We need a vacuum lifter that hangs from a hoist, picks up a glass pane or board lying flat, and turns it right over under power. Our customers are glaziers and panel shops who now do this with three people and straps. Panels go up to 100 kg and 2500 x 1250 mm, and down to 850 x 400. The turn is 180 degrees, level to level, in 15 seconds or less. It must grip with at least twice the rated load when a clean, dry panel stands upright. If the mains fails, it must warn people and hold on for five minutes so they can set the panel down. One careless knock must never release a panel.

The hoists are rated at 250 kg, lifter included, and their hook takes a 16 mm pin across a 40 mm gap. Supply is an ordinary 230 V single-phase 16 A socket; there's no compressed air. Parked, it has to fit a bay 2.0 m wide, 1.4 m deep and 1.3 m high. One person steers it, pulling up to 300 N on the grips, and wants to shift the grip height by at least 350 mm between jobs. Figure on 100 full lifts a day for ten years, so 250,000, indoors in dust.

We'll build about 30 a year. It's a mid-priced machine: cost matters, but not more than trust in the grip. We're a small steel fabrication shop. There's no money for casting or moulding tools, and we have no machine that can take a whole welded frame, so nothing precise can be bored in it afterwards.

The designer's answer:

**What the panel asks of the machine**

A 100 kg panel weighs 981 N. Three cases set the sizes:

- Panel upright: the cups hold by friction alone, and the drive sees its greatest torque.
- Panel level, cups up: the panel lies over the frame and must clear it.
- 300 N on the grips, 524 mm from the handle's pivot: 157 N m.

**Getting a 2.5 m panel round inside a 2 m machine**

| Choice | Option | Verdict |
|---|---|---|
| Frame | Portal, pivots outside the panel | Balanced, but over 2.5 m wide; the bay is 2.0 m |
| | C-shaped frame, turning axis between two low arms | Chosen; the drive must carry the panel's offset |
| Turning | Hand crank on the same 504:1 gearing | 252 turns for each half turn |
| | Electric worm gearmotor | Chosen; needs only the socket |
| Vacuum reserve | Separate bottle | Needs its own room and mounts |
| | Sealed frame tubes | Chosen; about 4.6 litres, but every seam must be airtight |
| Handle hold | Friction brake alone | 34 N m against 157 N m |
| | Brake plus lock pin | Chosen |

The axis lies 780 mm forward of the heel and 110 mm above the skid's underside. The free cup faces are 160 + 235 + 53 = 448 mm from it. That distance carries a level panel over the electrical cabinet, whose top is 408 mm above the floor, and lets downward cups reach below the skid.

A 100 kg glass pane of full size is about 13 mm thick. With the foam squeezed by 4 mm, its far corner sweeps √(457² + 625²) = 774 mm. The fork's underside is 820 mm above the axis, which leaves 46 mm. With the hanging pin in the foremost hole, its linch pin hangs 9 mm lower and leaves 37 mm. A thicker, lighter board has less. A pane set √(811² − 457²) − 625 = 45 mm off centre would touch the linch pin.

**The frame, and its worst corner**

Each side is an arm, a leg and a shoulder of 60 x 30 x 4 mm tube. The shoulders meet a 60 x 40 x 4 mm neck and spine. The panel and swinging parts put about 1.27 kN on the shaft, so with the panel upright each side carries (1.27 kN x 0.75 m + 500 N m) / 2 = 726 N m if they share evenly, the gearmotor's and frame's own weight left out. On 8.8 cm³ that is 82 MPa in the leg. The torque plate sits 52 mm right of the middle, so the right leg can see up to 800 N m, or 91 MPa. The neck takes both sides' 1.45 kN m on 10.7 cm³, or 135 MPa; its plain mitre to the spine has yet to be worked out for fatigue.

The leg-to-shoulder mitre is worse, because it turns part of that bending into twist and racks the section. Racking stress in the walls goes with 1/t², so 3 mm tube would see up to 1.8 times as much. Even at 4 mm I estimate 440 MPa at the weld toe of a plain mitre. As a class 100 weld it lasts 2,000,000 x (100/440)³ = 23,000 lifts. So an 8 mm plate lies in each mitre, welded to both tubes through the full thickness of their walls, because a mere fillet could crack from its root, out of sight. It must stop the racking and get the toe below 150 MPa, where the toe is good for 2,000,000 x (100/150)³ = 590,000 lifts; toe and root both need working out, then a fatigue test. A 12 mm hole in each plate keeps the frame one reserve for now. Without the holes, the plates will part it into the two reserves that the cups need, about 1.7 litres above them and 2.9 below.

The 16 mm hanging pin has six positions at 40 mm pitch, to balance the lifter.

**Turning 500 N m**

With the middle of its 13 mm thickness 0.45 m from the axis, the panel gives 981 N x 0.45 m = 441 N m upright, and the swinging parts bring it to about 500. A 0.37 kW motor gives 2.58 N m x 504 x 0.97 x 0.5 = 630 N m. The reducer is rated at 550 and sets the limit. At 1370 / 504 = 2.7 rpm, half a turn takes 11 s. The motor has a spring-applied brake.

The reducer rides on a 35 mm shaft. A torque plate takes its reaction to the front bar: 500 N m / 0.1 m = 5 kN. The shaft runs in two dry spherical bearings whose housings bolt to the arms. They follow the welded frame's errors, so the frame needs no precise boring. Each 30 mm shaft end drives a keyed lever; 250 N m gives 47 MPa of torsion there.

Cams and four inductive switches end the turn. With more than 20 kPa of vacuum at the cups it stops at level. Empty cups may run 10 degrees past up and 18 past down, because the empty lifter hangs heel down.

**Cups that fit both panel sizes**

Two carriers slide on an 1800 mm crossbar, and two cup holders on each carrier's arm; clamp levers fix them without steps. The cups close up to cover 737 x 353 mm. Each has 12 mm of sprung travel.

A cup seals 135 mm. At the 75 kPa alarm level it holds 14,300 mm² x 0.075 = 1.07 kN. Four cups at an assumed friction of 0.5 resist 2.15 kN of sliding, 2.2 times the load. Twice the load needs 1.96 / 4.29 = 0.46.

**A handle that steers, locks and carries air**

The handle's tubes are also the vacuum lines to the slide valve, which saves two hoses. A pin locks the handle at 0, 25, 50 or 75 degrees. It sees 157 N m / 50 mm = 3.1 kN and breaks at about 15 kN in single shear. The friction brake carries the handle's weight while the pin is out. Venting the cups takes two hands: one presses a latch, the other slides the valve.

**Making thirty a year without tooling**

| Pieces | Material | Process, and what it asks |
|---|---|---|
| Frame tubes | S355 | Sawn, drilled, welded; straight tubes, flat mitres, bevelled for the weld at the mitre plates |
| Fork cheeks, mitre plates, front bar, torque plate, bearing housings | S355 plate | Laser; seats milled before assembly |
| Lever hubs, brake boss | S355 | Turned; bores finished after welding |
| Shaft, hanging pin, pivot stud | C45 | Turned; shaft ground |
| Crossbar, cup arms, sliding sleeves | S355 tube, zinc-coated | Sawn; sleeves broached 1 mm over their tubes |
| Cup brackets, carrier blocks | S235, zinc-coated | Laser; sawn and tapped |
| Main handle tubes | S355 heavy pipe | Sawn, notched by hole saw |
| Skid, guard, cup pipe | S235 pipe | Bent, one radius per piece |
| Cup plates | S235 | Laser |
| Seal rings; cup faces | Foam; NBR | Laser, glued |
| Battery case and cover | DC01 | Laser, folded |
| Cabinet mounting plate | Galvanised DX51D | Laser, tapped |

Frame, levers and handle are powder-coated red. Gearmotor, 8 m³/h vane pump, filter, valves, bearings, switchgear and cabinet are bought.

**Hoses, cables and the alarm**

Clear hoses run from the cups to a tee on each carrier, and black hoses on to a tee near the crossbar's middle. An 0.85 m loop crosses the turning joint. The tank hose ends in a swivel, so folding the handle doesn't wring it. A check valve shuts the reserve off from the pump.

The alarm sounds and flashes below 75 kPa or without mains. Sounder and lamp draw 25 mA, so the 0.8 Ah battery lasts about 32 hours. The alarm also sounds briefly after each pick-up; the operator waits for silence before hoisting.

**Building and servicing it**

1. Weld, leak-test and coat the frame; fit the cabinet.
2. Drop in the gearmotor with its torque plate, pass the shaft through it and the cams, and bolt on the bearings.
3. Add crossbar and levers, then carriers and cups, then the pump.
4. Fit the handle, hoses and cables; set the cams and switches; proof-load.

The bearings unbolt again, and a plug under the heel drains the arms and legs.

**Check against the brief**

| Target | Verdict |
|---|---|
| 100 kg, 2500 x 1250 mm | Met for 13 mm glass: at least 37 mm past fork and linch pin when centred, provided the pin's slide hangs no lower than the linch pin does now, and the coiled supply lead is hung up on the hoist, out of the panel's way |
| Down to 850 x 400 mm | Met: 737 x 353 mm |
| 180 degrees in 15 s | Time met: 11 s. Torque to be worked out again with the panel rests on, as 500 of 550 N m is used without them |
| Twice the load, upright | Not shown: 2.2 times rests on an assumed friction; measure at least 0.46 on clean, dry glass and board, then confirm by proof load |
| Warning | Met: sound and light on battery |
| Five-minute hold | To be tested; at most about 0.34 l/min of leakage, which halves the vacuum; of that, the pair on the smaller reserve may leak 0.34 x 1.7 / 4.6 = 0.13 l/min |
| No release by one knock | Met at the controls: latch, then valve. Missed at the hoses: all four cups share one circuit, so a torn hose would vent them. Each diagonal pair needs its own reserve, check valve and slide valve, because a shared reserve would drain through the tear, and its own vacuum switches for alarm and turn, or a leak in the unwatched pair would go unnoticed |
| 250 kg hoist; 16 mm pin, 40 mm gap | Met: about 200 kg gross, so the changes still to come may add 50 kg; both fit |
| 230 V, 16 A | Met: 1.2 kW, behind a 10 A breaker |
| Bay 2.0 x 1.4 x 1.3 m | Met: about 1.81 x 1.25 x 1.13 m, handle up and cups leaning back; 1.33 m deep with the cups level. The panel rests must push in for parking: set for a 1250 mm panel, they reach 780 + 625 = 1405 mm forward of the heel |
| 300 N on the grips | Lock met. Tubes missed: first yield is estimated near 350 N, and as they carry the vacuum they must be good for 1.5 x 300 = 450 N. A thicker wall alone falls short; a wider pipe has to be worked out, with the valve, sockets and pivots that join it, and for fatigue: at today's 300 MPa or so, a class 100 weld lasts 2,000,000 x (100/300)³ = 74,000 full pulls |
| Grip height 350 mm | Met: about 440 mm |
| 250,000 lifts | Missed until the mitre plates are proved: a plain mitre lasts about 23,000; with the plates, the stress at the weld's toe and root has to be worked out, then tested, and likewise at the spine's plain mitres |
| Indoor dust | To be tested; the cup inlets have screens and the pump a filter |
| Mid price, 30 a year | Not costed: parts and hours have to be priced with the changes in; no casting or moulding tools |

Trade-offs, all still open:

- Wet or oily panels must be lighter than 100 kg. They can still slide, so each carrier needs an adjustable rest for the upright panel's lower edge, able to carry it with one pair of cups left.
- Mid-turn, panel and swinging parts move the common centre of mass about 500 N m / 1.96 kN = 0.25 m forward, so the lifter tips nose down. The hanging pin must follow on a driven slide that locks itself if the mains fails; its weight and room have to be worked out.
- The hose loop at the front bar bends to a little under three diameters. It needs a hose rated for that bend over 250,000 turns there and back, or a wider loop.
- The cup hose may brush the floor if the handle is folded right down while the lifter is parked. Wear there would leak, so it must be rerouted or sheathed.

Besides these two hoses, four changes are still to come: a vacuum circuit for each pair of cups, the wider handle pipe, the panel rests and the driven slide. The model that follows has none of them yet, and I won't release it until all are in and the mitres have passed their fatigue test.

design.py (build123d, millimetres) builds the pieces and their assembly, and ends with product, the parts list, where each made piece names the folder of its shop programs. Part 1 of 5:

FILE: design.py
"""Vacuum panel turner, 100 kg, 180 degrees. x runs along the crossbar, y forward from the heel, z up from the skid."""
from collections import namedtuple
from math import asin, cos, degrees, radians, sin, sqrt, tan

from build123d import *


Section = namedtuple("Section", "type w h wall r", defaults=(0, 0, 0))
Cut = namedtuple("Cut", "section length start end", defaults=((0, 0), (0, 0)))  # ends: (mitre, bevel)
Hole = namedtuple("Hole", "at along d depth thread tap_depth", defaults=(None, 0))
Thread = namedtuple("Thread", "d pitch core")
Bent = namedtuple("Bent", "d wall radius moves")  # moves: (feed, turn, bend)
Key = namedtuple("Key", "w h length seat hub")  # DIN 6885; seat and hub: the depths of its two keyways
Channel = namedtuple("Channel", "width legs length t")  # outside sizes; inside radius t

X, Y, Z = Vector(1, 0, 0), Vector(0, 1, 0), Vector(0, 0, 1)
SIDES = (1, -1)  # right, left
LOW = (Align.CENTER, Align.CENTER, Align.MIN)
CUT = Mode.SUBTRACT

# Threads: ISO metric, and ISO 228 pipe threads
M3, M4, M5, M6 = Thread(3, 0.5, 2.5), Thread(4, 0.7, 3.3), Thread(5, 0.8, 4.2), Thread(6, 1, 5)
M8, M10, M12 = Thread(8, 1.25, 6.8), Thread(10, 1.5, 8.5), Thread(12, 1.75, 10.2)
M12_FINE, M16_FINE = Thread(12, 1, 11), Thread(16, 1.5, 14.5)
G14, G38, G12 = Thread(13.157, 1.337, 11.8), Thread(16.662, 1.337, 15.25), Thread(20.955, 1.814, 19.15)
CLEAR = {3: 3.4, 4: 4.5, 5: 5.5, 6: 6.6, 8: 9, 10: 11}
GLAND_HOLE = 16.2
EDGE_BREAK = 0.3  # cut edges of the long plates are chamfered so much, and those of small pieces are tumbled

# Stock sections
FRAME_TUBE = Section("box", 30, 60, 4, 5)
SPINE_TUBE = Section("box", 40, 60, 4, 6)
HEEL_TUBE = FRAME_TUBE
POST_TUBE = Section("box", 40, 30, 3, 5)
BAR_TUBE = Section("box", 40, 40, 3, 5)
BAR_SLEEVE = Section("box", 45, 45, 2.5, 5)
LEVER_TUBE = Section("box", 50, 50, 5, 9)
ARM_TUBE = Section("box", 35, 35, 2.5, 4)
ARM_SLEEVE = Section("box", 40, 40, 2.5, 5)
BLOCK_BAR = Section("rect", 25, 25)
SWITCH_BAR = Section("rect", 40, 25)  # it stands on edge, which leaves room under its hose tail for clip and spanner
PIPE = Section("tube", 21.3, 0, 2)
HEAVY_PIPE = PIPE._replace(wall=3.2)
HOSE_PIPE = Section("tube", 16, 0, 1.5)

# Frame, by the centre lines of its tubes
ARM_X, ARM_Z, ARM_END = 175, 110, 875
LEG_Y, KNEE_Z, SLOPE = 30, 392, 45
NECK_FOOT, NECK_TOP, TOP_Z, TOP_END = 515, 648, 955, 520
CAP_T, HEEL_Y = 4, 20
MITRE_T, MITRE_LEDGE = 8, 5  # a plate lies between each leg and its shoulder, and stands out all round for the welds, which go right through the tubes' walls
MITRE_GAP = MITRE_T / 2 / cos(radians(SLOPE / 2))  # both tubes are cut so much shorter for it
ARM_IN, ARM_OUT = ARM_X - FRAME_TUBE.w / 2, ARM_X + FRAME_TUBE.w / 2
SPINE_SIDE = SPINE_TUBE.w / 2
TOP_START = LEG_Y + (TOP_Z - NECK_TOP) / tan(radians(SLOPE))
SHOULDER_Z = KNEE_Z + (ARM_X - SPINE_SIDE) * tan(radians(SLOPE))
HEEL_REAR = HEEL_Y - HEEL_TUBE.w / 2
HEEL_UNDER = ARM_Z - HEEL_TUBE.h / 2
AIR_HOLE, AIR_DEPTH = 12, FRAME_TUBE.wall + 2  # the frame is the reserve tank: its tubes are open to each other
FORK_START, FORK_LENGTH, FORK_H, FORK_T, FORK_NOSE_R = 445, 375, 50, 10, 6
FORK_FIRST, FORK_PITCH, FORK_HOLES, FORK_HOLE, PIN_D = 580, 40, 6, 16.5, 16
PIN_Y, PIN_LENGTH, PIN_CROSS, PIN_WASHER_T = FORK_FIRST + FORK_PITCH, 79, 69, 3
FRONT_T, TONGUE_H, TONGUE_PLAY = 10, 30, 0.5  # the torque plate's tongue lies in a slot of the front bar
SKID_X, SKID_R, SKID_FRONT, SKID_POST_X = 170, 35, 745, 100
SKID_Z = PIPE.w / 2
SHELF_Z, SHELF_T, SHELF_POST_Y = 765, 6, 60
SHELF_LEFT, SHELF_REAR, SHELF_FRONT, SHELF_NOTCH = -113, 20, 118, 98
FILTER_ALONG = 304  # the filter's port, up the spine
DRAIN_X, DRAIN_D, DRAIN_L, ARM_DRAIN_Y = -60, 20, 14, 24  # both arms drain into the heel, and the heel through its floor
SOCKET_D, SOCKET_L = 28, 18
TANK_SWITCH_X, TANK_SWITCH_Z = 125, 122  # the alarm's vacuum switch, high in the heel's front face
ELBOW_X, ELBOW_Z, ELBOW_LEAD, ELBOW_TAIL, HOSE_PIPE_R = 120, 121, 20, 10, 28
ELBOW_BEND, ELBOW_DROOP = 55, 10  # elbow and swivel both aim rearward, so the tank hose between them is a slack arch; the elbow's angle
CUP_PIPE_START, CUP_PIPE_RUN, CUP_PIPE_FALL, CUP_PIPE_KICK, CUP_PIPE_TAIL = 105, 320, 10, 15, 25
CUP_PIPE_Z = ARM_Z + (HEEL_TUBE.h + SWITCH_BAR.w) / 2
TAIL_THREAD, TAIL_HEX, TAIL_L, BIG_HOSE, SMALL_HOSE, SWIVEL_L = 8, 6, 30, 23, 16, 12

# Turning joint
AXIS_Y, TURN = 780, 180  # the cups turn from facing down to facing up
LEAN, DIP = 10, 18  # only empty cups lean on past up and dip on past down: that levels them while the lifter hangs heel down
SWEEP = LEAN + TURN + DIP
PAYLOAD, PANEL = 100, (2500, 1250)  # kg, and the largest panel, centred: its turn ends at level, 95 mm clear of the frame
SHAFT_D, JOURNAL_D, SHAFT_PLAY, SHAFT_CENTRE = 35, 30, 0.01, 11.5  # both diameters are ground to h6, between centres
DRIVE_KEY, LEVER_KEY = Key(10, 8, 100, 5, 3.3), Key(8, 7, 50, 4, 3.3)
BEARING_D, BEARING_W, BEARING_INNER_W, BEARING_BALL, BEARING_TIGHT = 47, 18, 22, 40.7, 0.02  # ISO 12240-1 spherical plain bearing GE 30, in an M7 seat
HOUSING_T, HOUSING_D, HOUSING_EAR, HOUSING_BOLT, HOUSING_SINK_D, HOUSING_SINK = 20, 60, 28, 42, 18, 10.5
SLEEVE_SEAT, SLEEVE_BORE, ARM_BOSS_SEAT, WELD_PLAY = 48, 44, 20, 0.2
SHIM_T = 2  # the shims are picked to suit the welded frame's width
BEARING_X = ARM_OUT + HOUSING_T - BEARING_W / 2
STEP_X, HUB_X = BEARING_X - BEARING_INNER_W / 2 - SHIM_T, BEARING_X + BEARING_INNER_W / 2
LEVER_HUB_D, LEVER_HUB_L, LEVER_HUB_EDGE, LEVER_L, LEVER_SLEEVE_L, LEVER_BORE, LEVER_BOSS_L = 55, 58, 0.5, 160, 46, 40.8, 8
LEVER_X = HUB_X + 2 + BAR_TUBE.w / 2
SHAFT_HALF = HUB_X + LEVER_HUB_L - 1  # the hub overhangs, so the end bolt clamps hub, inner ring and shim against the shaft's step
END_WASHER_D, END_WASHER_T = 42, 5
WORM_CENTRES, WORM_RATIO, HELICAL_CENTRES, HELICAL_RATIO = 85, 80, 65, 6.3
GEAR_FACE, GEAR_PCD, GEAR_SPIGOT, GEAR_THREAD, TORQUE_D, TORQUE_T = 48, 94, 72, 18, 114, 8
GEAR_BOLTS = [(GEAR_PCD / 2 * cos(radians(a)), GEAR_PCD / 2 * sin(radians(a))) for a in range(0, 360, 45)]
WORM_FLANGE, WORM_FLANGE_D, HELICAL_L = 135, 140, 90
CAM_FIRST, CAM_PITCH, CAM_T, CAM_HUB, CAM_R, CAM_ARC, CAM_LEAD = -73, 25, 10, 28, 40, 30, 12
CAM_ENDS = [(0, -1), (SWEEP, 1), (LEAN, -1), (LEAN + TURN, 1)]  # where each cam ends the turn, and from which side: up and down when empty, up and down with a panel
CAM_X = [CAM_FIRST - k * CAM_PITCH for k in range(len(CAM_ENDS))]
SENSOR_GAP, SENSOR_L, SENSOR_BRACKET_Y, SENSOR_BRACKET_T = 2, 50, 712, 5

# Crossbar, carriers and cups
BAR_L, BAR_STOP, ARM_L, ARM_STOP, ARM_INNER_STOP = 1800, 880, 630, 298, 62
CARRIER_X = {1: 428, -1: -366}
HOLDER_Y = (262, 270, 102, 90)  # as set: right rear, right front, left front, left rear
SLIDE_PLAY = 1  # the sleeves are broached this much over their tubes, which are coated and may be 0.5 oversize
CARRIER_SLEEVE_L, CARRIER_SLEEVE_OUT, CARRIER_CLAMP_X, POST_L = 100, 24, 8, 235
BLOCK_X, BLOCK_L, BLOCK_PORT, CENTRE_BLOCK_X = -48, 45, 16, 110
HOLDER_L, CUP_OFFSET, BRACKET_W, BRACKET_T = 45, 52, 36, 8
CLAMP_BOSS_D, CLAMP_BOSS_L, CLAMP_STUD = 18, 10, 16
CUP_D, CUP_PLATE_D, CUP_PLATE_T, SEAL_W, SEAL_H, CUP_PORT = 175, 170, 5, 20, 12, 54
CUP_FACE_D, CUP_FACE_T, CUP_SLOT = 132, 8, 4  # the panel squeezes the foam by a third, then lies on the face
CUP_BOSS_D, CUP_BOSS_L, CUP_PORT_L, STEM_D, STEM_L, CUP_TRAVEL = 20, 20, 10, 12, 60, 12
SPRING_WIRE, SPRING_D, SPRING_COILS, SPRING_FREE = 2.5, 27, 4, 42
GUIDE_D, GUIDE_BORE, GUIDE_EDGE, GUIDE_L, GUIDE_BUSH_L = 20, 14, 0.5, STEM_L - CUP_TRAVEL, 10
SPRING_FITTED = CUP_TRAVEL + CUP_BOSS_L
CUP_UNDER = BRACKET_T / 2 + SPRING_FITTED
SCREEN_D = 12

# Handle
PIVOT_Y, PIVOT_Z, HANDLE_LEAN, HANDLE_FOLD = -32, 95, 6, 75
HANDLE_X, HANDLE_TAPER, HANDLE_L, CROSS_HALF = 155, 7, 528, 167
PIVOT_BOSS_L, PIVOT_SPIGOT, LUG_W = 10, 8, 30
FRICTION_D, FRICTION_T, FRICTION_LUG_T, STOP_T, STOP_REACH = 50, 2, 8, 8, 70  # the left pivot brakes, locks and stops the handle
STUD_D, STUD_PLAY, STUD_IN, STUD_FLATS, STUD_FLATS_AT, STUD_OUT, STUD_THREAD = 16, 0.04, 50, 13, (10.5, 16.5), 42, 22
CROSS_PIN_D, CROSS_PIN_WALL, CROSS_PIN_AT = 6, 1.2, 42  # ISO 8752; it takes the stud's half of the brake's torque and the discs' pull
BRAKE_BOSS_D, BRAKE_BOSS_IN, STOP_SEAT_D, STOP_SUNK, PRESSURE_T = 30, 57, 25, 4, 6  # the boss ends inside the stop, so their seam lies under the friction face
DISCS, DISC_D, DISC_BORE, DISC_T, DISC_FITTED = 3, 25, 12.2, 1.5, 1.64  # DIN 2093 A 25, 2.05 high when free; the brake bears the handle's weight while the lock pin is out
LOCK_R, LOCK_RIM, LOCK_LAST, LOCK_STEPS, LOCK_HOLE, QUADRANT_HOLE = 50, 13, 35, 3, 8.2, 8.4  # a pin locks the stop to the lug's quadrant, whose last hole lies so far below level
LOCK_PITCH = HANDLE_FOLD / LOCK_STEPS
LUG_FOOT, LUG_RELIEF, LANYARD_AT, LANYARD_D = (70, 32), 3, (60, 25), 1.5  # from the pivot, forward and down
LUG_T, PIVOT_SLEEVE_D, PIVOT_SLEEVE_BORE, PIVOT_SLEEVE_L = 6, 12, 8.2, 10  # the right pivot floats in its lug
GUARD_AT, GUARD_REACH, GUARD_R = 465, 100, 35
GRIP_END, GRIP_L = 238, 125
VALVE_AT, VALVE_L, VALVE_SPIGOT, VALVE_STROKE = 296, 80, 10, 12
VALVE_SOCKET_D, VALVE_SOCKET_L, UNION_D, UNION_L = 30, 62, 30, 48
UNION_RUN = 2 * VALVE_SPIGOT + 2  # the union runs this far up the upper tube's thread to let the valve in
UPPER_AT = VALVE_AT + VALVE_L + UNION_RUN
LATCH_AT, LATCH_TURN, LATCH_SWING, LATCH_W = (24, 74), 30, 20, 4
GAUGE_AT, GAUGE_TURN, GAUGE_REACH = 246, 113, 74
STUB_L, STUB_CORNER_L, OUTLET_X = 80, 11, 125
STUB_RISE, STUB_TURN = 22, 70  # the stub rises, and its corner aims the cup hose a little rearward, which keeps that loop wide; the corner's angle
INLET_AT, INLET_REACH, INLET_BACK, INLET_RISE = 55, 68, 20, 15  # the swivel's place on the left tube, its length to the tip, and its angles rearward and upward
ROCKER_AT, ROCKER_BOX_L, ROCKER_Y, ROCKER_CUTOUT, ROCKER_PLATE_T = 452, 88, -2, (27, 21), 2
BATTERY_AT, BATTERY_TURN = (-22, 22, 448), 35
BOX_W, BOX_D, BOX_H, BOX_T = 90, 34, 180, 2
BUTTON_X, BUTTON_D, LAMP_X = 8, 16, -28  # emergency stop and alarm lamp stand on top of the battery box, above the grips and facing the operator
BATTERY_GLAND_X, TWIN_GLAND_X = 6, -28
BATTERY, BATTERY_Z, PILLAR_D, FUSE_HOLDER = (62, 96, 25), -4, 10, (36, 9, 19)
BOX_SCREWS = [(x, BATTERY_Z + end * (BATTERY[1] + PILLAR_D + 0.4) / 2) for end in SIDES for x in (26, -26)]
STRAP_H, STRAP_T, STRAP_Z, STRAP_LEGS = 100, 3, 38, (42, 20)
PLUG_WELD_D, PLUG_WELDS = 7, [(side * 28, 15 - STRAP_H / 2) for side in SIDES]

# Pump and boxes
PUMP_AT, PUMP_MOUNTS, MOUNT_H, MOUNT_STUD = (-85, 67, 875), [(x, y) for x in (-36, -98) for y in (34, 100)], 20, 18
CABINET, CABINET_AT, CABINET_T, DOOR_D = (300, 200, 132), (0, 68, 308), 1.5, 22
CABINET_BOLTS, PACKING_T = [(80, z) for z in (245, 345)], 2
SWITCH_BOX, SWITCH_BOX_AT = (160, 200, 46), (-65, 68, 285)
JUNCTION, JUNCTION_AT = (94, 65, 45), (-SPINE_SIDE, 407, 1020)
JUNCTION_SCREWS, JUNCTION_BRACKET_T, JUNCTION_EYE = (-26, 26), 6, (345, 1044)
SIDE_PLATE, SIDE_PLATE_AT, SIDE_PLATE_T = (84, 164), (137, 304), 2
SIDE_SCREWS = [(u, v) for u in (-34, 34) for v in (54, -48)]
BUZZER_V, BUZZER_PITCH, VENT_V, VENT_HOLE = 42, 36, -46, 32
BOARD, BOARD_DROP, BOARD_T, BOARD_SPACER, BOARD_PLUGS = (52, 100), 25, 1.6, 18, (-20, -10, 0, 10, 20)
BOARD_HOLES = [(u * BUZZER_PITCH / 2, v * BUZZER_PITCH / 2) for u in SIDES for v in SIDES]
MOUNTING_PLATE, MOUNTING_X, MOUNTING_T, MOUNTING_RISE = (230, 160), -15, 4, 10
MOUNTING_SCREWS = [(u, v) for u in (-105, 105) for v in (-70, 70)]
INVERTER_U, INVERTER_SCREWS, RAIL_U, RAIL_L, RAIL_SCREWS = 52, (-66, 66), -48, 124, (-45, 45)
TOP_GLANDS, BOTTOM_GLANDS = [(122, 95), (92, 95)], [(x, 150) for x in (-125, -95, -65, -35, -5, 25)]
SWITCH_GLAND = (85, 150)
EARTH_GLAND, EARTH_BOSS_D, EARTH_BOSS_L = (-125, 115), 10, 8
PLATE_EARTH, CABINET_EARTH, DOOR_EARTH, SIDE_EARTH, FRAME_EARTH = (0, -68), (-122, -8), (-20, -60), (22, -68), (78, 295)


# ---------------------------------------------------------------- features

def frame_at(origin, z_dir=Z, x_dir=None):
    return Plane(Vector(origin), x_dir=x_dir, z_dir=z_dir).location


def rod(d, start, end, mode=Mode.ADD):
    """A cylinder between two points, or between two heights on the z axis."""
    a, b = (Vector(p) if isinstance(p, (tuple, Vector)) else Z * p for p in (start, end))
    with Locations(frame_at(a, b - a)):
        Cylinder(d / 2, (b - a).length, align=LOW, mode=mode)


def outline(points, r=0, plane=Plane.XY):
    with BuildSketch() as sketch:
        Polygon(*points, align=None)
        if r:
            fillet(sketch.vertices(), r)
    face = sketch.face()
    return plane * (face if face.normal_at().Z > 0 else -face)


def block(xs, ys, zs, r=0, mode=Mode.ADD):
    """A box between limits, its edges along z rounded by r."""
    corners = [(xs[0], ys[0]), (xs[1], ys[0]), (xs[1], ys[1]), (xs[0], ys[1])]
    extrude(outline(corners, r, Plane.XY.offset(min(zs))), abs(zs[1] - zs[0]), mode=mode)


def span(size, middle=0):
    return middle - size / 2, middle + size / 2


def turned(points, at=Location(), mode=Mode.ADD):
    """A profile of (diameter, z) revolved about z."""
    face = at * outline([(d / 2, z) for d, z in points], plane=Plane.XZ)
    revolve(face, Axis.Z.located(at), mode=mode)


def hexagon(flats, z0, z1, mode=Mode.ADD):
    corner = flats / 2 / cos(radians(30))
    extrude(outline([(corner * cos(radians(a)), corner * sin(radians(a))) for a in range(0, 360, 60)], plane=Plane.XY.offset(z0)), z1 - z0, mode=mode)


def tapped(at, along, thread, depth, tap_depth=None):
    return Hole(at, along, thread.core, depth, thread, tap_depth or depth)


def drill(holes):
    """Drilled holes with the drill's point; threads are plain, at the major diameter."""
    for hole in holes:
        place = frame_at(hole.at, hole.along)
        turned([(0, -1), (hole.d, -1), (hole.d, hole.depth), (0, hole.depth + 0.3 * hole.d)], place, CUT)
        if hole.thread:
            turned([(0, -1), (hole.thread.d, -1), (hole.thread.d, hole.tap_depth), (0, hole.tap_depth)], place, CUT)


def notch(d, at, along):
    """The saddle that a hole saw leaves where a tube meets another."""
    return Hole(Vector(at) - Vector(along) * 15, along, d, 30)


def profile(section):
    with BuildSketch() as sketch:
        if section.type == "box":
            RectangleRounded(section.w, section.h, section.r)
            RectangleRounded(section.w - 2 * section.wall, section.h - 2 * section.wall, section.r - section.wall, mode=CUT)
        elif section.type == "rect":
            Rectangle(section.w, section.h)
        else:
            Circle(section.w / 2)
            if section.wall:
                Circle(section.w / 2 - section.wall, mode=CUT)
    return sketch.sketch


def saw(cut, over=50):
    """Stock along z, from 0 to its length, with both ends mitred."""
    extrude(Pos(0, 0, -over) * profile(cut.section), cut.length + 2 * over)
    for z, (mitre, bevel), keep in ((0, cut.start, Keep.TOP), (cut.length, cut.end, Keep.BOTTOM)):
        split(bisect_by=Plane((0, 0, z), z_dir=(-tan(radians(mitre)), -tan(radians(bevel)), 1)), keep=keep)


def bend(bent):
    """Tube that starts at the origin along +x and first bends toward +y."""
    here, heading, toward = Vector(), X, Y
    with BuildLine() as path:
        for feed, turn, angle in bent.moves:
            Line(here, here + heading * feed)
            here, toward = here + heading * feed, toward.rotate(Axis((0, 0, 0), heading), turn)
            if angle:
                c, s = cos(radians(angle)), sin(radians(angle))
                end = here + (heading * s + toward * (1 - c)) * bent.radius
                TangentArc(here, end, tangent=heading)
                here, heading, toward = end, heading * c + toward * s, toward * c - heading * s
    sweep(Plane.YZ * profile(Section("tube", bent.d, 0, bent.wall)), path.wire())


def fold(channel):
    """A U of sheet: the web lies on z = 0, across x, and the legs rise."""
    w, t, top = channel.width / 2, channel.t, max(channel.legs)
    with BuildSketch(Plane.XZ) as section:
        with Locations((0, top)):
            RectangleRounded(2 * w, 2 * top, 2 * t)
            RectangleRounded(2 * (w - t), 2 * (top - t), t, mode=CUT)
        for side, leg in zip((-1, 1), channel.legs):
            with Locations((side * w / 2, leg + top)):
                Rectangle(w, 2 * top, mode=CUT)
    extrude(section.sketch, channel.length / 2, both=True)


def ring(outer, inner, z0, z1, edge=0):
    if edge:
        turned([(inner + 2 * edge, z0), (outer - 2 * edge, z0), (outer, z0 + edge), (outer, z1 - edge), (outer - 2 * edge, z1), (inner + 2 * edge, z1), (inner, z1 - edge), (inner, z0 + edge)])
    else:
        turned([(inner, z0), (outer, z0), (outer, z1), (inner, z1)])


def through(points, d, t):
    for u, v in points:
        rod(d, (u, v, -1), (u, v, t + 1), CUT)


# ---------------------------------------------------------------- welded frame

LOWER_ARM = Cut(FRAME_TUBE, ARM_END - LEG_Y, (0, 45))
LOWER_ARM_HOLES = {side: [*(Hole((FRAME_TUBE.w / 2, 0, AXIS_Y - LEG_Y + y), -X, d, FRAME_TUBE.w + 2) for y, d in ((0, SLEEVE_SEAT), (HOUSING_BOLT, ARM_BOSS_SEAT), (-HOUSING_BOLT, ARM_BOSS_SEAT))),
                          Hole((side * FRAME_TUBE.w / 2, FRAME_TUBE.wall + (AIR_HOLE + 1 - FRAME_TUBE.h) / 2, ARM_DRAIN_Y - LEG_Y), X * -side, AIR_HOLE, AIR_DEPTH)] for side in SIDES}


def make_right_arm():
    with BuildPart() as arm:
        saw(LOWER_ARM)
        drill(LOWER_ARM_HOLES[1])
    return arm.part


def make_left_arm():
    with BuildPart() as arm:
        add(mirror(make_right_arm(), Plane.YZ, mode=Mode.PRIVATE))
    return arm.part


LEG = {side: Cut(FRAME_TUBE, KNEE_Z - ARM_Z - MITRE_GAP, (0, 45), (side * SLOPE / 2, 0)) for side in SIDES}
LEG_HOLES = {side: [Hole((-side * FRAME_TUBE.w / 2, HEEL_Y - LEG_Y - 2, 13), X * side, AIR_HOLE, AIR_DEPTH)] for side in SIDES}


def make_right_leg():
    with BuildPart() as leg:
        saw(LEG[1])
        drill(LEG_HOLES[1])
    return leg.part


def make_left_leg():
    with BuildPart() as leg:
        add(mirror(make_right_leg(), Plane.YZ, mode=Mode.PRIVATE))
    return leg.part


SHOULDER = Cut(FRAME_TUBE, (ARM_X - SPINE_SIDE) / cos(radians(SLOPE)) - MITRE_GAP, (-SLOPE / 2, 0), (SLOPE, 0))


def make_shoulder():
    with BuildPart() as shoulder:
        saw(SHOULDER)
    return shoulder.part


def make_mitre_plate():
    with BuildPart() as plate:  # it keeps the corner's section from racking; its hole joins the tubes' air
        block(span(FRAME_TUBE.w / cos(radians(SLOPE / 2)) + 2 * MITRE_LEDGE), span(FRAME_TUBE.h + 2 * MITRE_LEDGE), (0, MITRE_T), FRAME_TUBE.r + MITRE_LEDGE)
        through([(0, 0)], AIR_HOLE, MITRE_T)
    return plate.part


NECK = Cut(SPINE_TUBE, NECK_TOP - NECK_FOOT, end=(0, -SLOPE / 2))
NECK_HOLES = [Hole((SPINE_SIDE, 0, SHOULDER_Z - NECK_FOOT), -X, AIR_HOLE, SPINE_TUBE.w + 2)]


def make_neck():
    with BuildPart() as neck:
        saw(NECK)
        drill(NECK_HOLES)
    return neck.part


SPINE = Cut(SPINE_TUBE, (TOP_Z - NECK_TOP) / sin(radians(SLOPE)), (0, SLOPE / 2), (0, -SLOPE / 2))
SPINE_HOLES = [Hole((-SPINE_SIDE, 0, FILTER_ALONG), X, AIR_HOLE, 6)]


def make_spine():
    with BuildPart() as spine:
        saw(SPINE)
        drill(SPINE_HOLES)
    return spine.part


TOP_TUBE = Cut(SPINE_TUBE, TOP_END - TOP_START, (0, SLOPE / 2))


def make_top_tube():
    with BuildPart() as tube:
        saw(TOP_TUBE)
    return tube.part


def make_tank_cap():
    with BuildPart() as cap:
        block(span(SPINE_TUBE.w - 2), span(SPINE_TUBE.h - 2), (0, CAP_T), 5)
    return cap.part


HEEL = Cut(HEEL_TUBE, 2 * ARM_IN)
HEEL_HOLES = [Hole((-HEEL_TUBE.w / 2, ELBOW_Z - ARM_Z, ARM_IN + ELBOW_X), X, AIR_HOLE, AIR_DEPTH),
              Hole((0, -HEEL_TUBE.h / 2, ARM_IN + DRAIN_X), Y, AIR_HOLE, AIR_DEPTH),
              Hole((HEEL_TUBE.w / 2, TANK_SWITCH_Z - ARM_Z, ARM_IN + TANK_SWITCH_X), -X, AIR_HOLE, AIR_DEPTH)]


def make_heel_tube():
    with BuildPart() as tube:
        saw(HEEL)
        drill(HEEL_HOLES)
    return tube.part


def make_fork_cheek():
    with BuildPart() as cheek:
        block((0, FORK_LENGTH), span(FORK_H), (0, FORK_T), 2)
        through([(FORK_FIRST - FORK_START + k * FORK_PITCH, 0) for k in range(FORK_HOLES)], FORK_HOLE, FORK_T)
        with BuildSketch(Plane.XZ) as nose:  # its outer edge is rounded
            with Locations((FORK_LENGTH - FORK_NOSE_R, FORK_T - FORK_NOSE_R)):
                Rectangle(FORK_T, FORK_T, align=(Align.MIN, Align.MIN))
                Circle(FORK_NOSE_R, mode=CUT)
        extrude(nose.sketch, FORK_H, both=True, mode=CUT)
    return cheek.part


def make_fork_end():
    with BuildPart() as end:
        block(span(SPINE_TUBE.w), span(FORK_H - 2), (0, FORK_T))
    return end.part


PIN_HEAD, PIN_HEAD_T = 24, 5
PIN_PROFILE = [(PIN_D - 3, PIN_LENGTH), (PIN_D, PIN_LENGTH - 1.5), (PIN_D, 0), (PIN_HEAD, 0), (PIN_HEAD, -PIN_HEAD_T)]
PIN_HOLES = [Hole((PIN_D / 2, 0, PIN_CROSS), -X, 6.5, PIN_D + 1)]


def make_hanging_pin():
    with BuildPart() as pin:
        turned([(0, PIN_LENGTH), *PIN_PROFILE, (0, -PIN_HEAD_T)])
        drill(PIN_HOLES)
    return pin.part


TONGUE_X = GEAR_FACE + TORQUE_T / 2
FRONT_BAR_HOLES = [tapped((TONGUE_X, -FRAME_TUBE.h / 2, FRONT_T / 2), Y, M5, (FRAME_TUBE.h - TONGUE_H) / 2 + 3)]


def make_front_bar():
    with BuildPart() as bar:  # -y is up; the load presses the tongue onto the slot's floor, and a set screw keeps it there
        block(span(2 * ARM_OUT), span(FRAME_TUBE.h), (0, FRONT_T), FRAME_TUBE.r)
        block(span(TORQUE_T + 2 * TONGUE_PLAY, TONGUE_X), (-TONGUE_H / 2 - TONGUE_PLAY, TONGUE_H / 2), (0, FRONT_T), mode=CUT)
        drill(FRONT_BAR_HOLES)
    return bar.part


def make_shaft_sleeve():
    with BuildPart() as sleeve:  # it keeps the arm airtight where the shaft passes; welded in and dressed flush
        ring(SLEEVE_SEAT - WELD_PLAY, SLEEVE_BORE, 0, FRAME_TUBE.w)
    return sleeve.part


def make_arm_boss():
    with BuildPart() as boss:  # welded in and dressed flush
        ring(ARM_BOSS_SEAT - WELD_PLAY, M10.d, 0, FRAME_TUBE.w)
    return boss.part


SKID = Bent(PIPE.w, PIPE.wall, SKID_R, [
    (ARM_Z - FRAME_TUBE.h / 2 - SKID_Z - SKID_R, 0, 90), (SKID_FRONT - HEEL_Y - 2 * SKID_R, 90, 90), (2 * (SKID_X - SKID_R), 0, 90),
    (SKID_FRONT - HEEL_Y - 2 * SKID_R, -90, 90), (ARM_Z - FRAME_TUBE.h / 2 - SKID_Z - SKID_R, 0, 0)])


def make_skid():
    with BuildPart() as skid:
        bend(SKID)
    return skid.part


SADDLE = 4  # a notched tube ends this far short of the other's centre line
SKID_POST = Cut(PIPE, HEEL_UNDER - SKID_Z - SADDLE)
FOOT_NOTCH = notch(PIPE.w, (0, 0, -SADDLE), X)


def make_skid_post():
    with BuildPart() as post:
        saw(SKID_POST)
        drill([FOOT_NOTCH])
    return post.part


SHELF_POST_FOOT = NECK_TOP + (SHELF_POST_Y - LEG_Y) * tan(radians(SLOPE)) + SPINE_TUBE.h / 2 / cos(radians(SLOPE))
SHELF_POST = Cut(POST_TUBE, SHELF_Z - SHELF_T - SHELF_POST_FOOT, (0, SLOPE))


def make_shelf_post():
    with BuildPart() as post:
        saw(SHELF_POST)
    return post.part


def make_pump_shelf():
    with BuildPart() as shelf:
        right, step = SPINE_SIDE + 5, -SPINE_SIDE - 1
        extrude(outline([(SHELF_LEFT, SHELF_REAR), (right, SHELF_REAR), (right, SHELF_NOTCH), (step, SHELF_NOTCH), (step, SHELF_FRONT), (SHELF_LEFT, SHELF_FRONT)], 4), SHELF_T)
        through(PUMP_MOUNTS, CLEAR[6], SHELF_T)
    return shelf.part


JUNCTION_BRACKET_HOLES = [tapped((JUNCTION_AT[1] + u, JUNCTION_AT[2], JUNCTION_BRACKET_T), -Z, M4, JUNCTION_BRACKET_T + 2) for u in JUNCTION_SCREWS]
JUNCTION_BRACKET_HOLES += [Hole((*JUNCTION_EYE, JUNCTION_BRACKET_T), -Z, 5, JUNCTION_BRACKET_T + 1)]


def make_junction_bracket():
    with BuildPart() as bracket:
        top, foot = JUNCTION_AT[2] + JUNCTION[1] / 2 + 2, TOP_Z
        extrude(outline([(TOP_START + 22, foot), (FORK_START - 4, foot), (FORK_START - 4, top), (TOP_START - 4, top)], 3), JUNCTION_BRACKET_T)
        drill(JUNCTION_BRACKET_HOLES)
    return bracket.part


SENSOR_BRACKET_HOLES = [(x + CAM_T / 2 + ARM_IN, 0) for x in CAM_X]


def make_sensor_bracket():
    with BuildPart() as bracket:
        block((0, SENSOR_BRACKET_HOLES[0][0] + 14), span(30), (0, SENSOR_BRACKET_T))
        through(SENSOR_BRACKET_HOLES, 12.5, SENSOR_BRACKET_T)
    return bracket.part


CABINET_LUG_T = round(ARM_IN - CABINET[0] / 2 - PACKING_T)
CABINET_LUG_HOLES = [Hole((y, z, CABINET_LUG_T), -Z, 7.5, CABINET_LUG_T + 1) for y, z in CABINET_BOLTS] + [tapped((*FRAME_EARTH, CABINET_LUG_T), -Z, M4, CABINET_LUG_T + 2)]


def make_cabinet_lug():
    with BuildPart() as lug:
        (y, low), (_, high) = CABINET_BOLTS
        block((LEG_Y, y + 11), (low - 12, high + 12), (0, CABINET_LUG_T), 5)
        drill(CABINET_LUG_HOLES)
    return lug.part


def pivot_lug(head, bore, t):
    with BuildSketch() as lug:
        Circle(head / 2)
        Rectangle(-PIVOT_Y, LUG_W, align=(Align.MIN, Align.CENTER))
        Circle(bore / 2, mode=CUT)
    extrude(lug.sketch, t)


def make_handle_lug():
    with BuildPart() as lug:
        pivot_lug(LUG_W, PIVOT_SLEEVE_D + 0.3, LUG_T)
    return lug.part


LEG_CORNER = (LEG_Y - FRAME_TUBE.h / 2 - PIVOT_Y, PIVOT_Z - HEEL_UNDER)  # from the pivot, forward and down
LOCK_ANGLES = [LOCK_LAST + HANDLE_FOLD - k * LOCK_PITCH for k in range(LOCK_STEPS + 1)]
LOCK_SPOTS = [(LOCK_R * cos(radians(a)), LOCK_R * sin(radians(a))) for a in LOCK_ANGLES]
FRICTION_LUG_HOLES = [*(Hole((*at, FRICTION_LUG_T), -Z, QUADRANT_HOLE, FRICTION_LUG_T + 1) for at in LOCK_SPOTS), tapped((*LANYARD_AT, FRICTION_LUG_T), -Z, M4, FRICTION_LUG_T + 2)]


def make_friction_lug():
    """Its quadrant has a hole for each setting of the handle; x runs forward and y down."""
    with BuildPart() as lug:  # welded to the leg's back on both sides, and under the arm on the outside only, clear of the stop's finger
        back, under = LEG_CORNER
        with BuildSketch():
            with BuildLine():
                rim = CenterArc((0, 0), LOCK_R + LOCK_RIM, LOCK_ANGLES[-2], HANDLE_FOLD - LOCK_PITCH)
                nose = JernArc(rim @ 1, rim % 1, LOCK_RIM, 90)
                Polyline(nose @ 1, nose @ 1 + (nose % 1) * LOCK_R, (0, -LUG_W / 2), (back, -LUG_W / 2), LEG_CORNER, (LUG_FOOT[0], under), LUG_FOOT, rim @ 0)
            make_face()
            Circle(FRICTION_D / 2)
            Circle(STUD_D / 2 + 0.15, mode=CUT)
            with Locations(LEG_CORNER):
                Circle(LUG_RELIEF, mode=CUT)
        extrude(amount=FRICTION_LUG_T)
        drill(FRICTION_LUG_HOLES)
    return lug.part


def make_port_socket():
    with BuildPart() as socket:  # G1/2
        ring(SOCKET_D, G12.d, 0, SOCKET_L)
    return socket.part


def make_drain_socket():
    with BuildPart() as socket:  # G1/4; a second one takes the tank's vacuum switch
        ring(DRAIN_D, G14.d, 0, DRAIN_L)
    return socket.part


TANK_ELBOW = Bent(HOSE_PIPE.w, HOSE_PIPE.wall, HOSE_PIPE_R, [(ELBOW_LEAD, 0, ELBOW_BEND), (ELBOW_TAIL, 0, 0)])


def make_tank_elbow():
    with BuildPart() as elbow:
        bend(TANK_ELBOW)
    return elbow.part


CUP_PIPE_X = ARM_IN - HOSE_PIPE.w / 2
CUP_PIPE = Bent(HOSE_PIPE.w, HOSE_PIPE.wall, HOSE_PIPE_R, [(CUP_PIPE_X - CUP_PIPE_START - HOSE_PIPE_R, 0, 90), (CUP_PIPE_RUN - HOSE_PIPE_R, 0, CUP_PIPE_KICK), (CUP_PIPE_TAIL, 0, 0)])


def make_cup_pipe():
    with BuildPart() as pipe:
        bend(CUP_PIPE)
    return pipe.part


# ---------------------------------------------------------------- turning joint

def make_torque_plate():
    with BuildPart() as plate:  # it sits on the reducer's spigot; the reducer rides on the shaft, and the tongue alone takes its torque
        reach = ARM_END - AXIS_Y
        with BuildSketch():
            Circle(TORQUE_D / 2)
            Rectangle(reach - 2, FRAME_TUBE.h - 6, align=(Align.MIN, Align.CENTER))
            Rectangle(reach + FRONT_T, TONGUE_H, align=(Align.MIN, Align.CENTER))
            Circle(GEAR_SPIGOT / 2, mode=CUT)
        extrude(amount=TORQUE_T)
        through(GEAR_BOLTS, CLEAR[8], TORQUE_T)
    return plate.part


HOUSING_BOLTS = [(end * HOUSING_BOLT, 0) for end in SIDES]
HOUSING_SEAT, HOUSING_EDGE = BEARING_D - BEARING_TIGHT, 0.5


def make_bearing_housing():
    with BuildPart() as housing:  # each bearing's shoulder stops the shaft one way
        slant = asin((HOUSING_D - HOUSING_EAR) / 2 / HOUSING_BOLT)
        flank = [(x + d / 2 * sin(slant), d / 2 * cos(slant)) for x, d in ((0, HOUSING_D), (HOUSING_BOLT, HOUSING_EAR))]
        with BuildSketch():
            Circle(HOUSING_D / 2)
            with Locations(HOUSING_BOLTS):
                Circle(HOUSING_EAR / 2)
            with PolarLocations(0, 2):
                add(outline(flank + [(x, -y) for x, y in flank[::-1]]))
        extrude(amount=HOUSING_T)
        floor = HOUSING_T - BEARING_W
        turned([(0, 0), (SLEEVE_BORE, 0), (SLEEVE_BORE, floor), (HOUSING_SEAT, floor), (HOUSING_SEAT, HOUSING_T - HOUSING_EDGE), (HOUSING_SEAT + 2 * HOUSING_EDGE, HOUSING_T), (0, HOUSING_T)], mode=CUT)
        through(HOUSING_BOLTS, CLEAR[10], HOUSING_T)
        for x, y in HOUSING_BOLTS:
            rod(HOUSING_SINK_D, (x, y, HOUSING_T - HOUSING_SINK), (x, y, HOUSING_T), CUT)
    return housing.part


LEVER_KEY_X = (HUB_X + SHAFT_HALF) / 2
KEYWAYS = [(0, SHAFT_D, DRIVE_KEY), *((side * LEVER_KEY_X, JOURNAL_D, LEVER_KEY) for side in SIDES)]
SHAFT_HOLES = [tapped((0, 0, side * SHAFT_HALF), Z * -side, M10, 26, 20) for side in SIDES]
SHAFT_PROFILE = [(d - SHAFT_PLAY, z) for d, z in ((JOURNAL_D - 2, SHAFT_HALF), (JOURNAL_D, SHAFT_HALF - 1), (JOURNAL_D, STEP_X), (SHAFT_D - 1, STEP_X), (SHAFT_D, STEP_X - 0.5))]


def key_outline(key):
    with BuildSketch() as sketch:
        SlotOverall(key.length, key.w)
    return sketch.sketch


def key_seat(middle, d, key):
    return Plane((d / 2 - key.seat, 0, middle), x_dir=Z, z_dir=X)


def make_shaft():
    with BuildPart() as shaft:
        turned([(0, SHAFT_HALF), *SHAFT_PROFILE, *((d, -z) for d, z in SHAFT_PROFILE[::-1]), (0, -SHAFT_HALF)])
        for middle, d, key in KEYWAYS:
            extrude(key_seat(middle, d, key) * key_outline(key), key.h, mode=CUT)
        drill(SHAFT_HOLES)
        for hole in SHAFT_HOLES:  # 60 degree centres
            turned([(0, 0), (SHAFT_CENTRE, 0), (0, SHAFT_CENTRE / 2 / tan(radians(30)))], frame_at(hole.at, hole.along), CUT)
    return shaft.part


CAM_HOLES = [tapped((-CAM_HUB, 0, CAM_T / 2), X, M6, CAM_HUB - SHAFT_D / 2 + 3)]


def make_cam():
    with BuildPart() as cam:
        with BuildSketch():
            Circle(CAM_R)
            reach = 2 * CAM_R
            Polygon((0, 0), (reach, -reach * tan(radians(CAM_ARC / 2))), (reach, reach * tan(radians(CAM_ARC / 2))), align=None, mode=Mode.INTERSECT)
            Circle(CAM_HUB)
            Circle(SHAFT_D / 2 + 0.15, mode=CUT)
        extrude(amount=CAM_T)
        drill(CAM_HOLES)
    return cam.part


def make_lever_hub():
    with BuildPart() as hub:
        ring(LEVER_HUB_D, JOURNAL_D, 0, LEVER_HUB_L, LEVER_HUB_EDGE)
        block((0, JOURNAL_D / 2 + LEVER_KEY.hub), span(LEVER_KEY.w), (0, LEVER_HUB_L), mode=CUT)
    return hub.part


LEVER_POST_FOOT = 19
LEVER_POST = Cut(BAR_TUBE, LEVER_L - LEVER_TUBE.w / 2 - LEVER_POST_FOOT)
LEVER_POST_HOLES = [Hole((BAR_TUBE.w / 2, 0, -LEVER_POST_FOOT), -X, LEVER_HUB_D, BAR_TUBE.w + 2), Hole((0, BAR_TUBE.h / 2, LEVER_POST.length / 2), -Y, 4, 5)]  # saddle; vent


def make_lever_post():
    with BuildPart() as post:
        saw(LEVER_POST)
        drill(LEVER_POST_HOLES)
    return post.part


LEVER_SLEEVE = Cut(LEVER_TUBE, LEVER_SLEEVE_L)


def clamp_hole(cut, z):
    return [Hole((0, -cut.section.h / 2, z), Y, CLEAR[8], cut.section.wall + 2)]


def broach(cut, bore):
    """Sizes a sleeve's inside and takes out its seam."""
    block(span(bore), span(bore), (0, cut.length), cut.section.r - cut.section.wall, CUT)


LEVER_SLEEVE_HOLES = clamp_hole(LEVER_SLEEVE, LEVER_SLEEVE_L / 2)


def make_lever_sleeve():
    with BuildPart() as sleeve:
        saw(LEVER_SLEEVE)
        broach(LEVER_SLEEVE, LEVER_BORE)
        drill(LEVER_SLEEVE_HOLES)
    return sleeve.part


def make_clamp_boss():
    with BuildPart() as boss:
        ring(CLAMP_BOSS_D, M8.d, 0, CLAMP_BOSS_L)
    return boss.part


def make_lever_boss():
    with BuildPart() as boss:
        ring(CLAMP_BOSS_D, M8.d, 0, LEVER_BOSS_L)
    return boss.part


def make_end_washer():
    with BuildPart() as washer:
        ring(END_WASHER_D, CLEAR[10], 0, END_WASHER_T)
    return washer.part


# ---------------------------------------------------------------- crossbar, carriers and cups

CROSSBAR = Cut(BAR_TUBE, BAR_L)
CROSSBAR_HOLES = [tapped((0, BAR_TUBE.h / 2, BAR_L / 2 + side * BAR_STOP), -Y, M5, BAR_TUBE.h + 2) for side in SIDES]


def make_crossbar():
    with BuildPart() as bar:
        saw(CROSSBAR)
        drill(CROSSBAR_HOLES)
    return bar.part


BLOCK = Cut(BLOCK_BAR, BLOCK_L)

def block_holes(side_thread):
    return [tapped((0, 0, BLOCK_L), -Z, G38, 14, 11), Hole((0, 0, BLOCK_L), -Z, 9, BLOCK_L - BLOCK_PORT),
            tapped((0, BLOCK_BAR.h / 2, BLOCK_PORT), -Y, side_thread, BLOCK_BAR.h + 4)]


CARRIER_BLOCK_HOLES, CENTRE_BLOCK_HOLES = block_holes(G14), block_holes(G38)


def make_carrier_block():
    with BuildPart() as tee:
        saw(BLOCK)
        drill(CARRIER_BLOCK_HOLES)
    return tee.part


def make_centre_block():
    with BuildPart() as tee:
        saw(BLOCK)
        drill(CENTRE_BLOCK_HOLES)
    return tee.part


SWITCH_BLOCK_CUT = Cut(SWITCH_BAR, BLOCK_L)
SWITCH_BLOCK_HOLES = [tapped((0, 0, BLOCK_L), -Z, G38, 14, 11), Hole((0, 0, BLOCK_L), -Z, AIR_HOLE, BLOCK_L + 1), tapped((0, SWITCH_BAR.h / 2, BLOCK_PORT), -Y, G14, 14, 12)]


def make_switch_block():
    with BuildPart() as tee:  # it heads the cup pipe, so the load switch reads the cups' side of the valve
        saw(SWITCH_BLOCK_CUT)
        drill(SWITCH_BLOCK_HOLES)
    return tee.part


CARRIER_SLEEVE = Cut(BAR_SLEEVE, CARRIER_SLEEVE_L)
CARRIER_SLEEVE_HOLES = clamp_hole(CARRIER_SLEEVE, CARRIER_SLEEVE_L - CARRIER_SLEEVE_OUT + CARRIER_CLAMP_X)


def make_carrier_sleeve():
    with BuildPart() as sleeve:
        saw(CARRIER_SLEEVE)
        broach(CARRIER_SLEEVE, BAR_TUBE.w + SLIDE_PLAY)
        drill(CARRIER_SLEEVE_HOLES)
    return sleeve.part


CARRIER_POST = Cut(BAR_TUBE, POST_L - BAR_SLEEVE.h / 2 - ARM_TUBE.h / 2)
CARRIER_POST_HOLES = [Hole((0, BAR_TUBE.h / 2, z), -Y, 6, 5) for z in (12, CARRIER_POST.length - 12)]  # drains for the zinc bath


def make_carrier_post():
    with BuildPart() as post:
        saw(CARRIER_POST)
        drill(CARRIER_POST_HOLES)
    return post.part


CUP_ARM = Cut(ARM_TUBE, ARM_L)
ARM_STOPS = [end * y for end in SIDES for y in (ARM_INNER_STOP, ARM_STOP)]
CUP_ARM_HOLES = [tapped((0, -ARM_TUBE.h / 2, ARM_L / 2 + y), Y, M5, ARM_TUBE.h + 2) for y in ARM_STOPS]


def make_cup_arm():
    with BuildPart() as arm:
        saw(CUP_ARM)
        drill(CUP_ARM_HOLES)
    return arm.part


HOLDER_SLEEVE = Cut(ARM_SLEEVE, HOLDER_L)
HOLDER_SLEEVE_HOLES = clamp_hole(HOLDER_SLEEVE, HOLDER_L / 2)


def make_holder_sleeve():
    with BuildPart() as sleeve:
        saw(HOLDER_SLEEVE)
        broach(HOLDER_SLEEVE, ARM_TUBE.w + SLIDE_PLAY)
        drill(HOLDER_SLEEVE_HOLES)
    return sleeve.part


def make_cup_bracket():
    with BuildPart() as bracket:
        with BuildSketch():
            Circle(BRACKET_W / 2)
            Rectangle(CUP_OFFSET - ARM_SLEEVE.w / 2, BRACKET_W, align=(Align.MIN, Align.CENTER))
            Circle(GUIDE_D / 2 + 0.15, mode=CUT)
        extrude(amount=BRACKET_T)
    return bracket.part


def make_cup_guide():
    with BuildPart() as guide:  # a dry bush in each end guides the stem
        ring(GUIDE_D, GUIDE_BORE, 0, GUIDE_L, GUIDE_EDGE)
    return guide.part


def make_cup_plate():
    with BuildPart() as plate:
        rod(CUP_PLATE_D, 0, CUP_PLATE_T)
        through([(CUP_PORT, 0)], 8, CUP_PLATE_T)
    return plate.part


def make_cup_boss():
    with BuildPart() as boss:
        ring(CUP_BOSS_D, M10.d, 0, CUP_BOSS_L)
    return boss.part


def make_cup_port():
    with BuildPart() as port:  # G1/4
        ring(CUP_BOSS_D, G14.d, 0, CUP_PORT_L)
    return port.part


def make_seal_ring():
    with BuildPart() as seal:  # closed-cell sponge
        ring(CUP_D, CUP_D - 2 * SEAL_W, 0, SEAL_H)
    return seal.part


def make_cup_face():
    with BuildPart() as face:  # the slot keeps the port open to the gap round the face while the panel lies on it
        rod(CUP_FACE_D, 0, CUP_FACE_T)
        through([(CUP_PORT, 0)], SCREEN_D - 0.5, CUP_FACE_T)
        block((CUP_PORT, CUP_FACE_D), span(CUP_SLOT), (0, CUP_FACE_T), mode=CUT)
    return face.part


def make_cup_spring():
    with BuildPart() as spring:
        ring(SPRING_D, SPRING_D - 2 * SPRING_WIRE, 0, SPRING_FITTED)
    return spring.part


# ---------------------------------------------------------------- handle: its tubes carry the vacuum

TAPER_SIN, TAPER_COS = sin(radians(HANDLE_TAPER)), cos(radians(HANDLE_TAPER))
GRIP_Z = HANDLE_L * TAPER_COS
GUARD_X = HANDLE_X - GUARD_AT * TAPER_SIN
HANDLE_AIR = 10
PIVOT_FACE = CROSS_HALF + PIVOT_BOSS_L
CROSS_LEFT = PIVOT_FACE - BRAKE_BOSS_IN
CROSS_TUBE = Cut(HEAVY_PIPE, CROSS_LEFT + CROSS_HALF)
OUTLET_WAY = (-X).rotate(Axis.Z, -STUB_RISE)
CROSS_TUBE_HOLES = [Hole((0, PIPE.w / 2, CROSS_LEFT + HANDLE_X - 2), -Y, HANDLE_AIR, 6), Hole(Z * (CROSS_LEFT + OUTLET_X) + OUTLET_WAY * PIPE.w / 2, -OUTLET_WAY, HANDLE_AIR, 6)]


def make_cross_tube():
    with BuildPart() as tube:
        saw(CROSS_TUBE)
        drill(CROSS_TUBE_HOLES)
    return tube.part


PIVOT_SPIGOT_D = HEAVY_PIPE.w - 2 * HEAVY_PIPE.wall - 0.5
PIVOT_BOSS_D = 24
PIVOT_HOLES = [tapped((0, 0, 0), Z, M8, 13.5, 11)]


def spigot_profile(d, shoulder):
    """The end of a boss that plugs the cross tube."""
    end = shoulder + PIVOT_SPIGOT
    return [(0, end), (PIVOT_SPIGOT_D - 1, end), (PIVOT_SPIGOT_D, end - 0.5), (PIVOT_SPIGOT_D, shoulder), (d, shoulder)]


PIVOT_PROFILE = [*spigot_profile(PIVOT_BOSS_D, PIVOT_BOSS_L), (PIVOT_BOSS_D, 0), (0, 0)]


def make_pivot_boss():
    with BuildPart() as boss:
        turned(PIVOT_PROFILE)
        drill(PIVOT_HOLES)
    return boss.part


BRAKE_SPIGOT = spigot_profile(BRAKE_BOSS_D, BRAKE_BOSS_IN)
BRAKE_SEAT = [(STOP_SEAT_D - 1, STOP_SUNK), (STOP_SEAT_D, STOP_SUNK + 0.5), (STOP_SEAT_D, STOP_T), (BRAKE_BOSS_D, STOP_T)]
BRAKE_BORE, BRAKE_BORE_EDGE = Hole((0, 0, STOP_SUNK), Z, STUD_D, STUD_IN - STOP_SUNK + 1.5), 0.5
BRAKE_PIN_HOLES = [Hole((BRAKE_BOSS_D / 2, 0, CROSS_PIN_AT), -X, CROSS_PIN_D, BRAKE_BOSS_D + 1)]


def make_brake_boss():
    with BuildPart() as boss:  # z runs inward from the friction face; the left tube stands on it, and its blind bore keeps both tubes airtight
        turned([*BRAKE_SPIGOT, *BRAKE_SEAT[::-1], (STUD_D + 2 * BRAKE_BORE_EDGE, STOP_SUNK), (STUD_D, STOP_SUNK + BRAKE_BORE_EDGE), (0, STOP_SUNK + BRAKE_BORE_EDGE)])
        drill([BRAKE_BORE, *BRAKE_PIN_HOLES])
    return boss.part


STUD_SHANK = STUD_D - STUD_PLAY
STUD_PROFILE = [(M12.d - 2.4, STUD_OUT), (M12.d, STUD_OUT - 1.2), (M12.d, STUD_FLATS_AT[1]), (STUD_SHANK, STUD_FLATS_AT[1]), (STUD_SHANK, 1 - STUD_IN), (STUD_SHANK - 2, -STUD_IN)]
STUD_HOLES = [Hole((STUD_D / 2, 0, -CROSS_PIN_AT), -X, CROSS_PIN_D, STUD_D + 1)]


def make_pivot_stud():
    with BuildPart() as stud:  # its shank is pinned in the boss and runs in the lug, and its flats turn the pressure plate
        turned([(0, STUD_OUT), *STUD_PROFILE, (0, -STUD_IN)])
        for side in SIDES:
            block(span(STUD_D), (side * STUD_FLATS / 2, side * STUD_D), STUD_FLATS_AT, mode=CUT)
        drill(STUD_HOLES)
    return stud.part


def make_pressure_plate():
    with BuildPart() as plate:
        with BuildSketch(mode=Mode.PRIVATE) as keyed_hole:
            Circle(STUD_D / 2 + 0.15)
            Rectangle(FRICTION_D, STUD_FLATS + 0.2, mode=Mode.INTERSECT)
        rod(FRICTION_D, 0, PRESSURE_T)
        extrude(keyed_hole.sketch, PRESSURE_T, mode=CUT)
    return plate.part


def make_pivot_sleeve():
    with BuildPart() as sleeve:
        ring(PIVOT_SLEEVE_D, PIVOT_SLEEVE_BORE, 0, PIVOT_SLEEVE_L)
    return sleeve.part


def level_notch(z, d=PIPE.w):
    """Where a side tube, which leans inward, meets a level tube or boss."""
    return notch(d, (0, 0, z), Vector(TAPER_COS, 0, -TAPER_SIN))


def guard_port(z, side):
    return Hole((0, -side * PIPE.w / 2, z), Y * side, HANDLE_AIR, 6)


LEFT_TUBE = Cut(HEAVY_PIPE, HANDLE_L - 2 * SADDLE)
INLET_SIDE = (-X).rotate(Axis.Z, -INLET_BACK)
INLET_WAY = INLET_SIDE * cos(radians(INLET_RISE)) + Z * sin(radians(INLET_RISE))
LEFT_TUBE_HOLES = [level_notch(-SADDLE, BRAKE_BOSS_D), level_notch(HANDLE_L - SADDLE), guard_port(GUARD_AT - SADDLE, -1),
                   Hole(Z * (INLET_AT - SADDLE + PIPE.w / 2 * tan(radians(INLET_RISE))) + INLET_SIDE * PIPE.w / 2, -INLET_SIDE, HANDLE_AIR, 6)]


def make_left_tube():
    with BuildPart() as tube:
        saw(LEFT_TUBE)
        drill(LEFT_TUBE_HOLES)
    return tube.part


LOWER_TUBE = Cut(HEAVY_PIPE, VALVE_AT - VALVE_SOCKET_L - SADDLE)
LOWER_TUBE_HOLES = [level_notch(-SADDLE)]


def make_lower_tube():
    with BuildPart() as tube:
        saw(LOWER_TUBE)
        drill(LOWER_TUBE_HOLES)
    return tube.part


UPPER_TUBE = Cut(HEAVY_PIPE, HANDLE_L - SADDLE - UPPER_AT)
UPPER_TUBE_HOLES = [level_notch(HANDLE_L - UPPER_AT), guard_port(GUARD_AT - UPPER_AT, 1)]
UPPER_THREAD = UNION_L + 2
UPPER_PROFILE = [(G12.d - 2.4, 0), (G12.d, 1.2), (G12.d, UPPER_THREAD + 3), (PIPE.w, UPPER_THREAD + 3.5)]


def make_upper_tube():
    with BuildPart() as tube:  # a G1/2 running thread takes the whole union
        saw(UPPER_TUBE)
        turned([*UPPER_PROFILE, (UNION_D, UPPER_PROFILE[-1][1]), (UNION_D, 0)], mode=CUT)
        drill(UPPER_TUBE_HOLES)
    return tube.part


UNION_PROFILE = [(UNION_D - 4, UNION_L), (UNION_D - 4, UNION_L - 8), (UNION_D, UNION_L - 12), (UNION_D, 1.5), (UNION_D - 3, 0)]


def make_union():
    with BuildPart() as union:  # G1/2 right through: run down tight onto the valve, it keeps 26 mm of the upper tube's thread
        turned([(G12.d, UNION_L), *UNION_PROFILE, (G12.d, 0)])
    return union.part


VALVE_SOCKET_BORE = 17
VALVE_SOCKET_HOLES = [tapped((0, 0, VALVE_SOCKET_L), -Z, G12, 17, 13),
                      tapped((VALVE_SOCKET_D / 2, 0, GAUGE_AT - VALVE_AT + VALVE_SOCKET_L), -X, G14, VALVE_SOCKET_D + 3)]


def make_valve_socket():
    with BuildPart() as socket:
        ring(VALVE_SOCKET_D, VALVE_SOCKET_BORE, 0, VALVE_SOCKET_L)
        drill(VALVE_SOCKET_HOLES)
    return socket.part


GUARD_LEG = GUARD_REACH - SADDLE - GUARD_R
GUARD = Bent(PIPE.w, PIPE.wall, GUARD_R, [(GUARD_LEG, 0, 90), (2 * (GUARD_X - GUARD_R), 0, 90), (GUARD_LEG, 0, 0)])
GUARD_HOLES = [notch(PIPE.w, (-SADDLE, y, 0), Vector(0, lean, TAPER_COS)) for y, lean in ((0, TAPER_SIN), (2 * GUARD_X, -TAPER_SIN))]


def make_guard():
    with BuildPart() as guard:
        bend(GUARD)
        drill(GUARD_HOLES)
    return guard.part


STRAP = Channel(BOX_W + 2 * STRAP_T + 0.4, STRAP_LEGS, STRAP_H, STRAP_T)
LEFT_GRIP_IN = -BATTERY_AT[0] + (STRAP.width / 2 - BATTERY_AT[1] * sin(radians(BATTERY_TURN))) / cos(radians(BATTERY_TURN))
RIGHT_GRIP_IN = HANDLE_X - HANDLE_L * TAPER_SIN - PIPE.w / 2 / TAPER_COS
RIGHT_GRIP_TUBE = Cut(PIPE, GRIP_END - RIGHT_GRIP_IN, (0, -HANDLE_TAPER))
LEFT_GRIP_TUBE = Cut(PIPE, GRIP_END - LEFT_GRIP_IN, (BATTERY_TURN, 0))


def make_right_grip_tube():
    with BuildPart() as tube:
        saw(RIGHT_GRIP_TUBE)
    return tube.part


def make_left_grip_tube():
    with BuildPart() as tube:
        saw(LEFT_GRIP_TUBE)
    return tube.part


STUB_SADDLE = 7
HOSE_STUB, STUB_CORNER = Cut(HOSE_PIPE, STUB_L - STUB_SADDLE, end=(STUB_TURN / 2, 0)), Cut(HOSE_PIPE, STUB_CORNER_L, (-STUB_TURN / 2, 0))
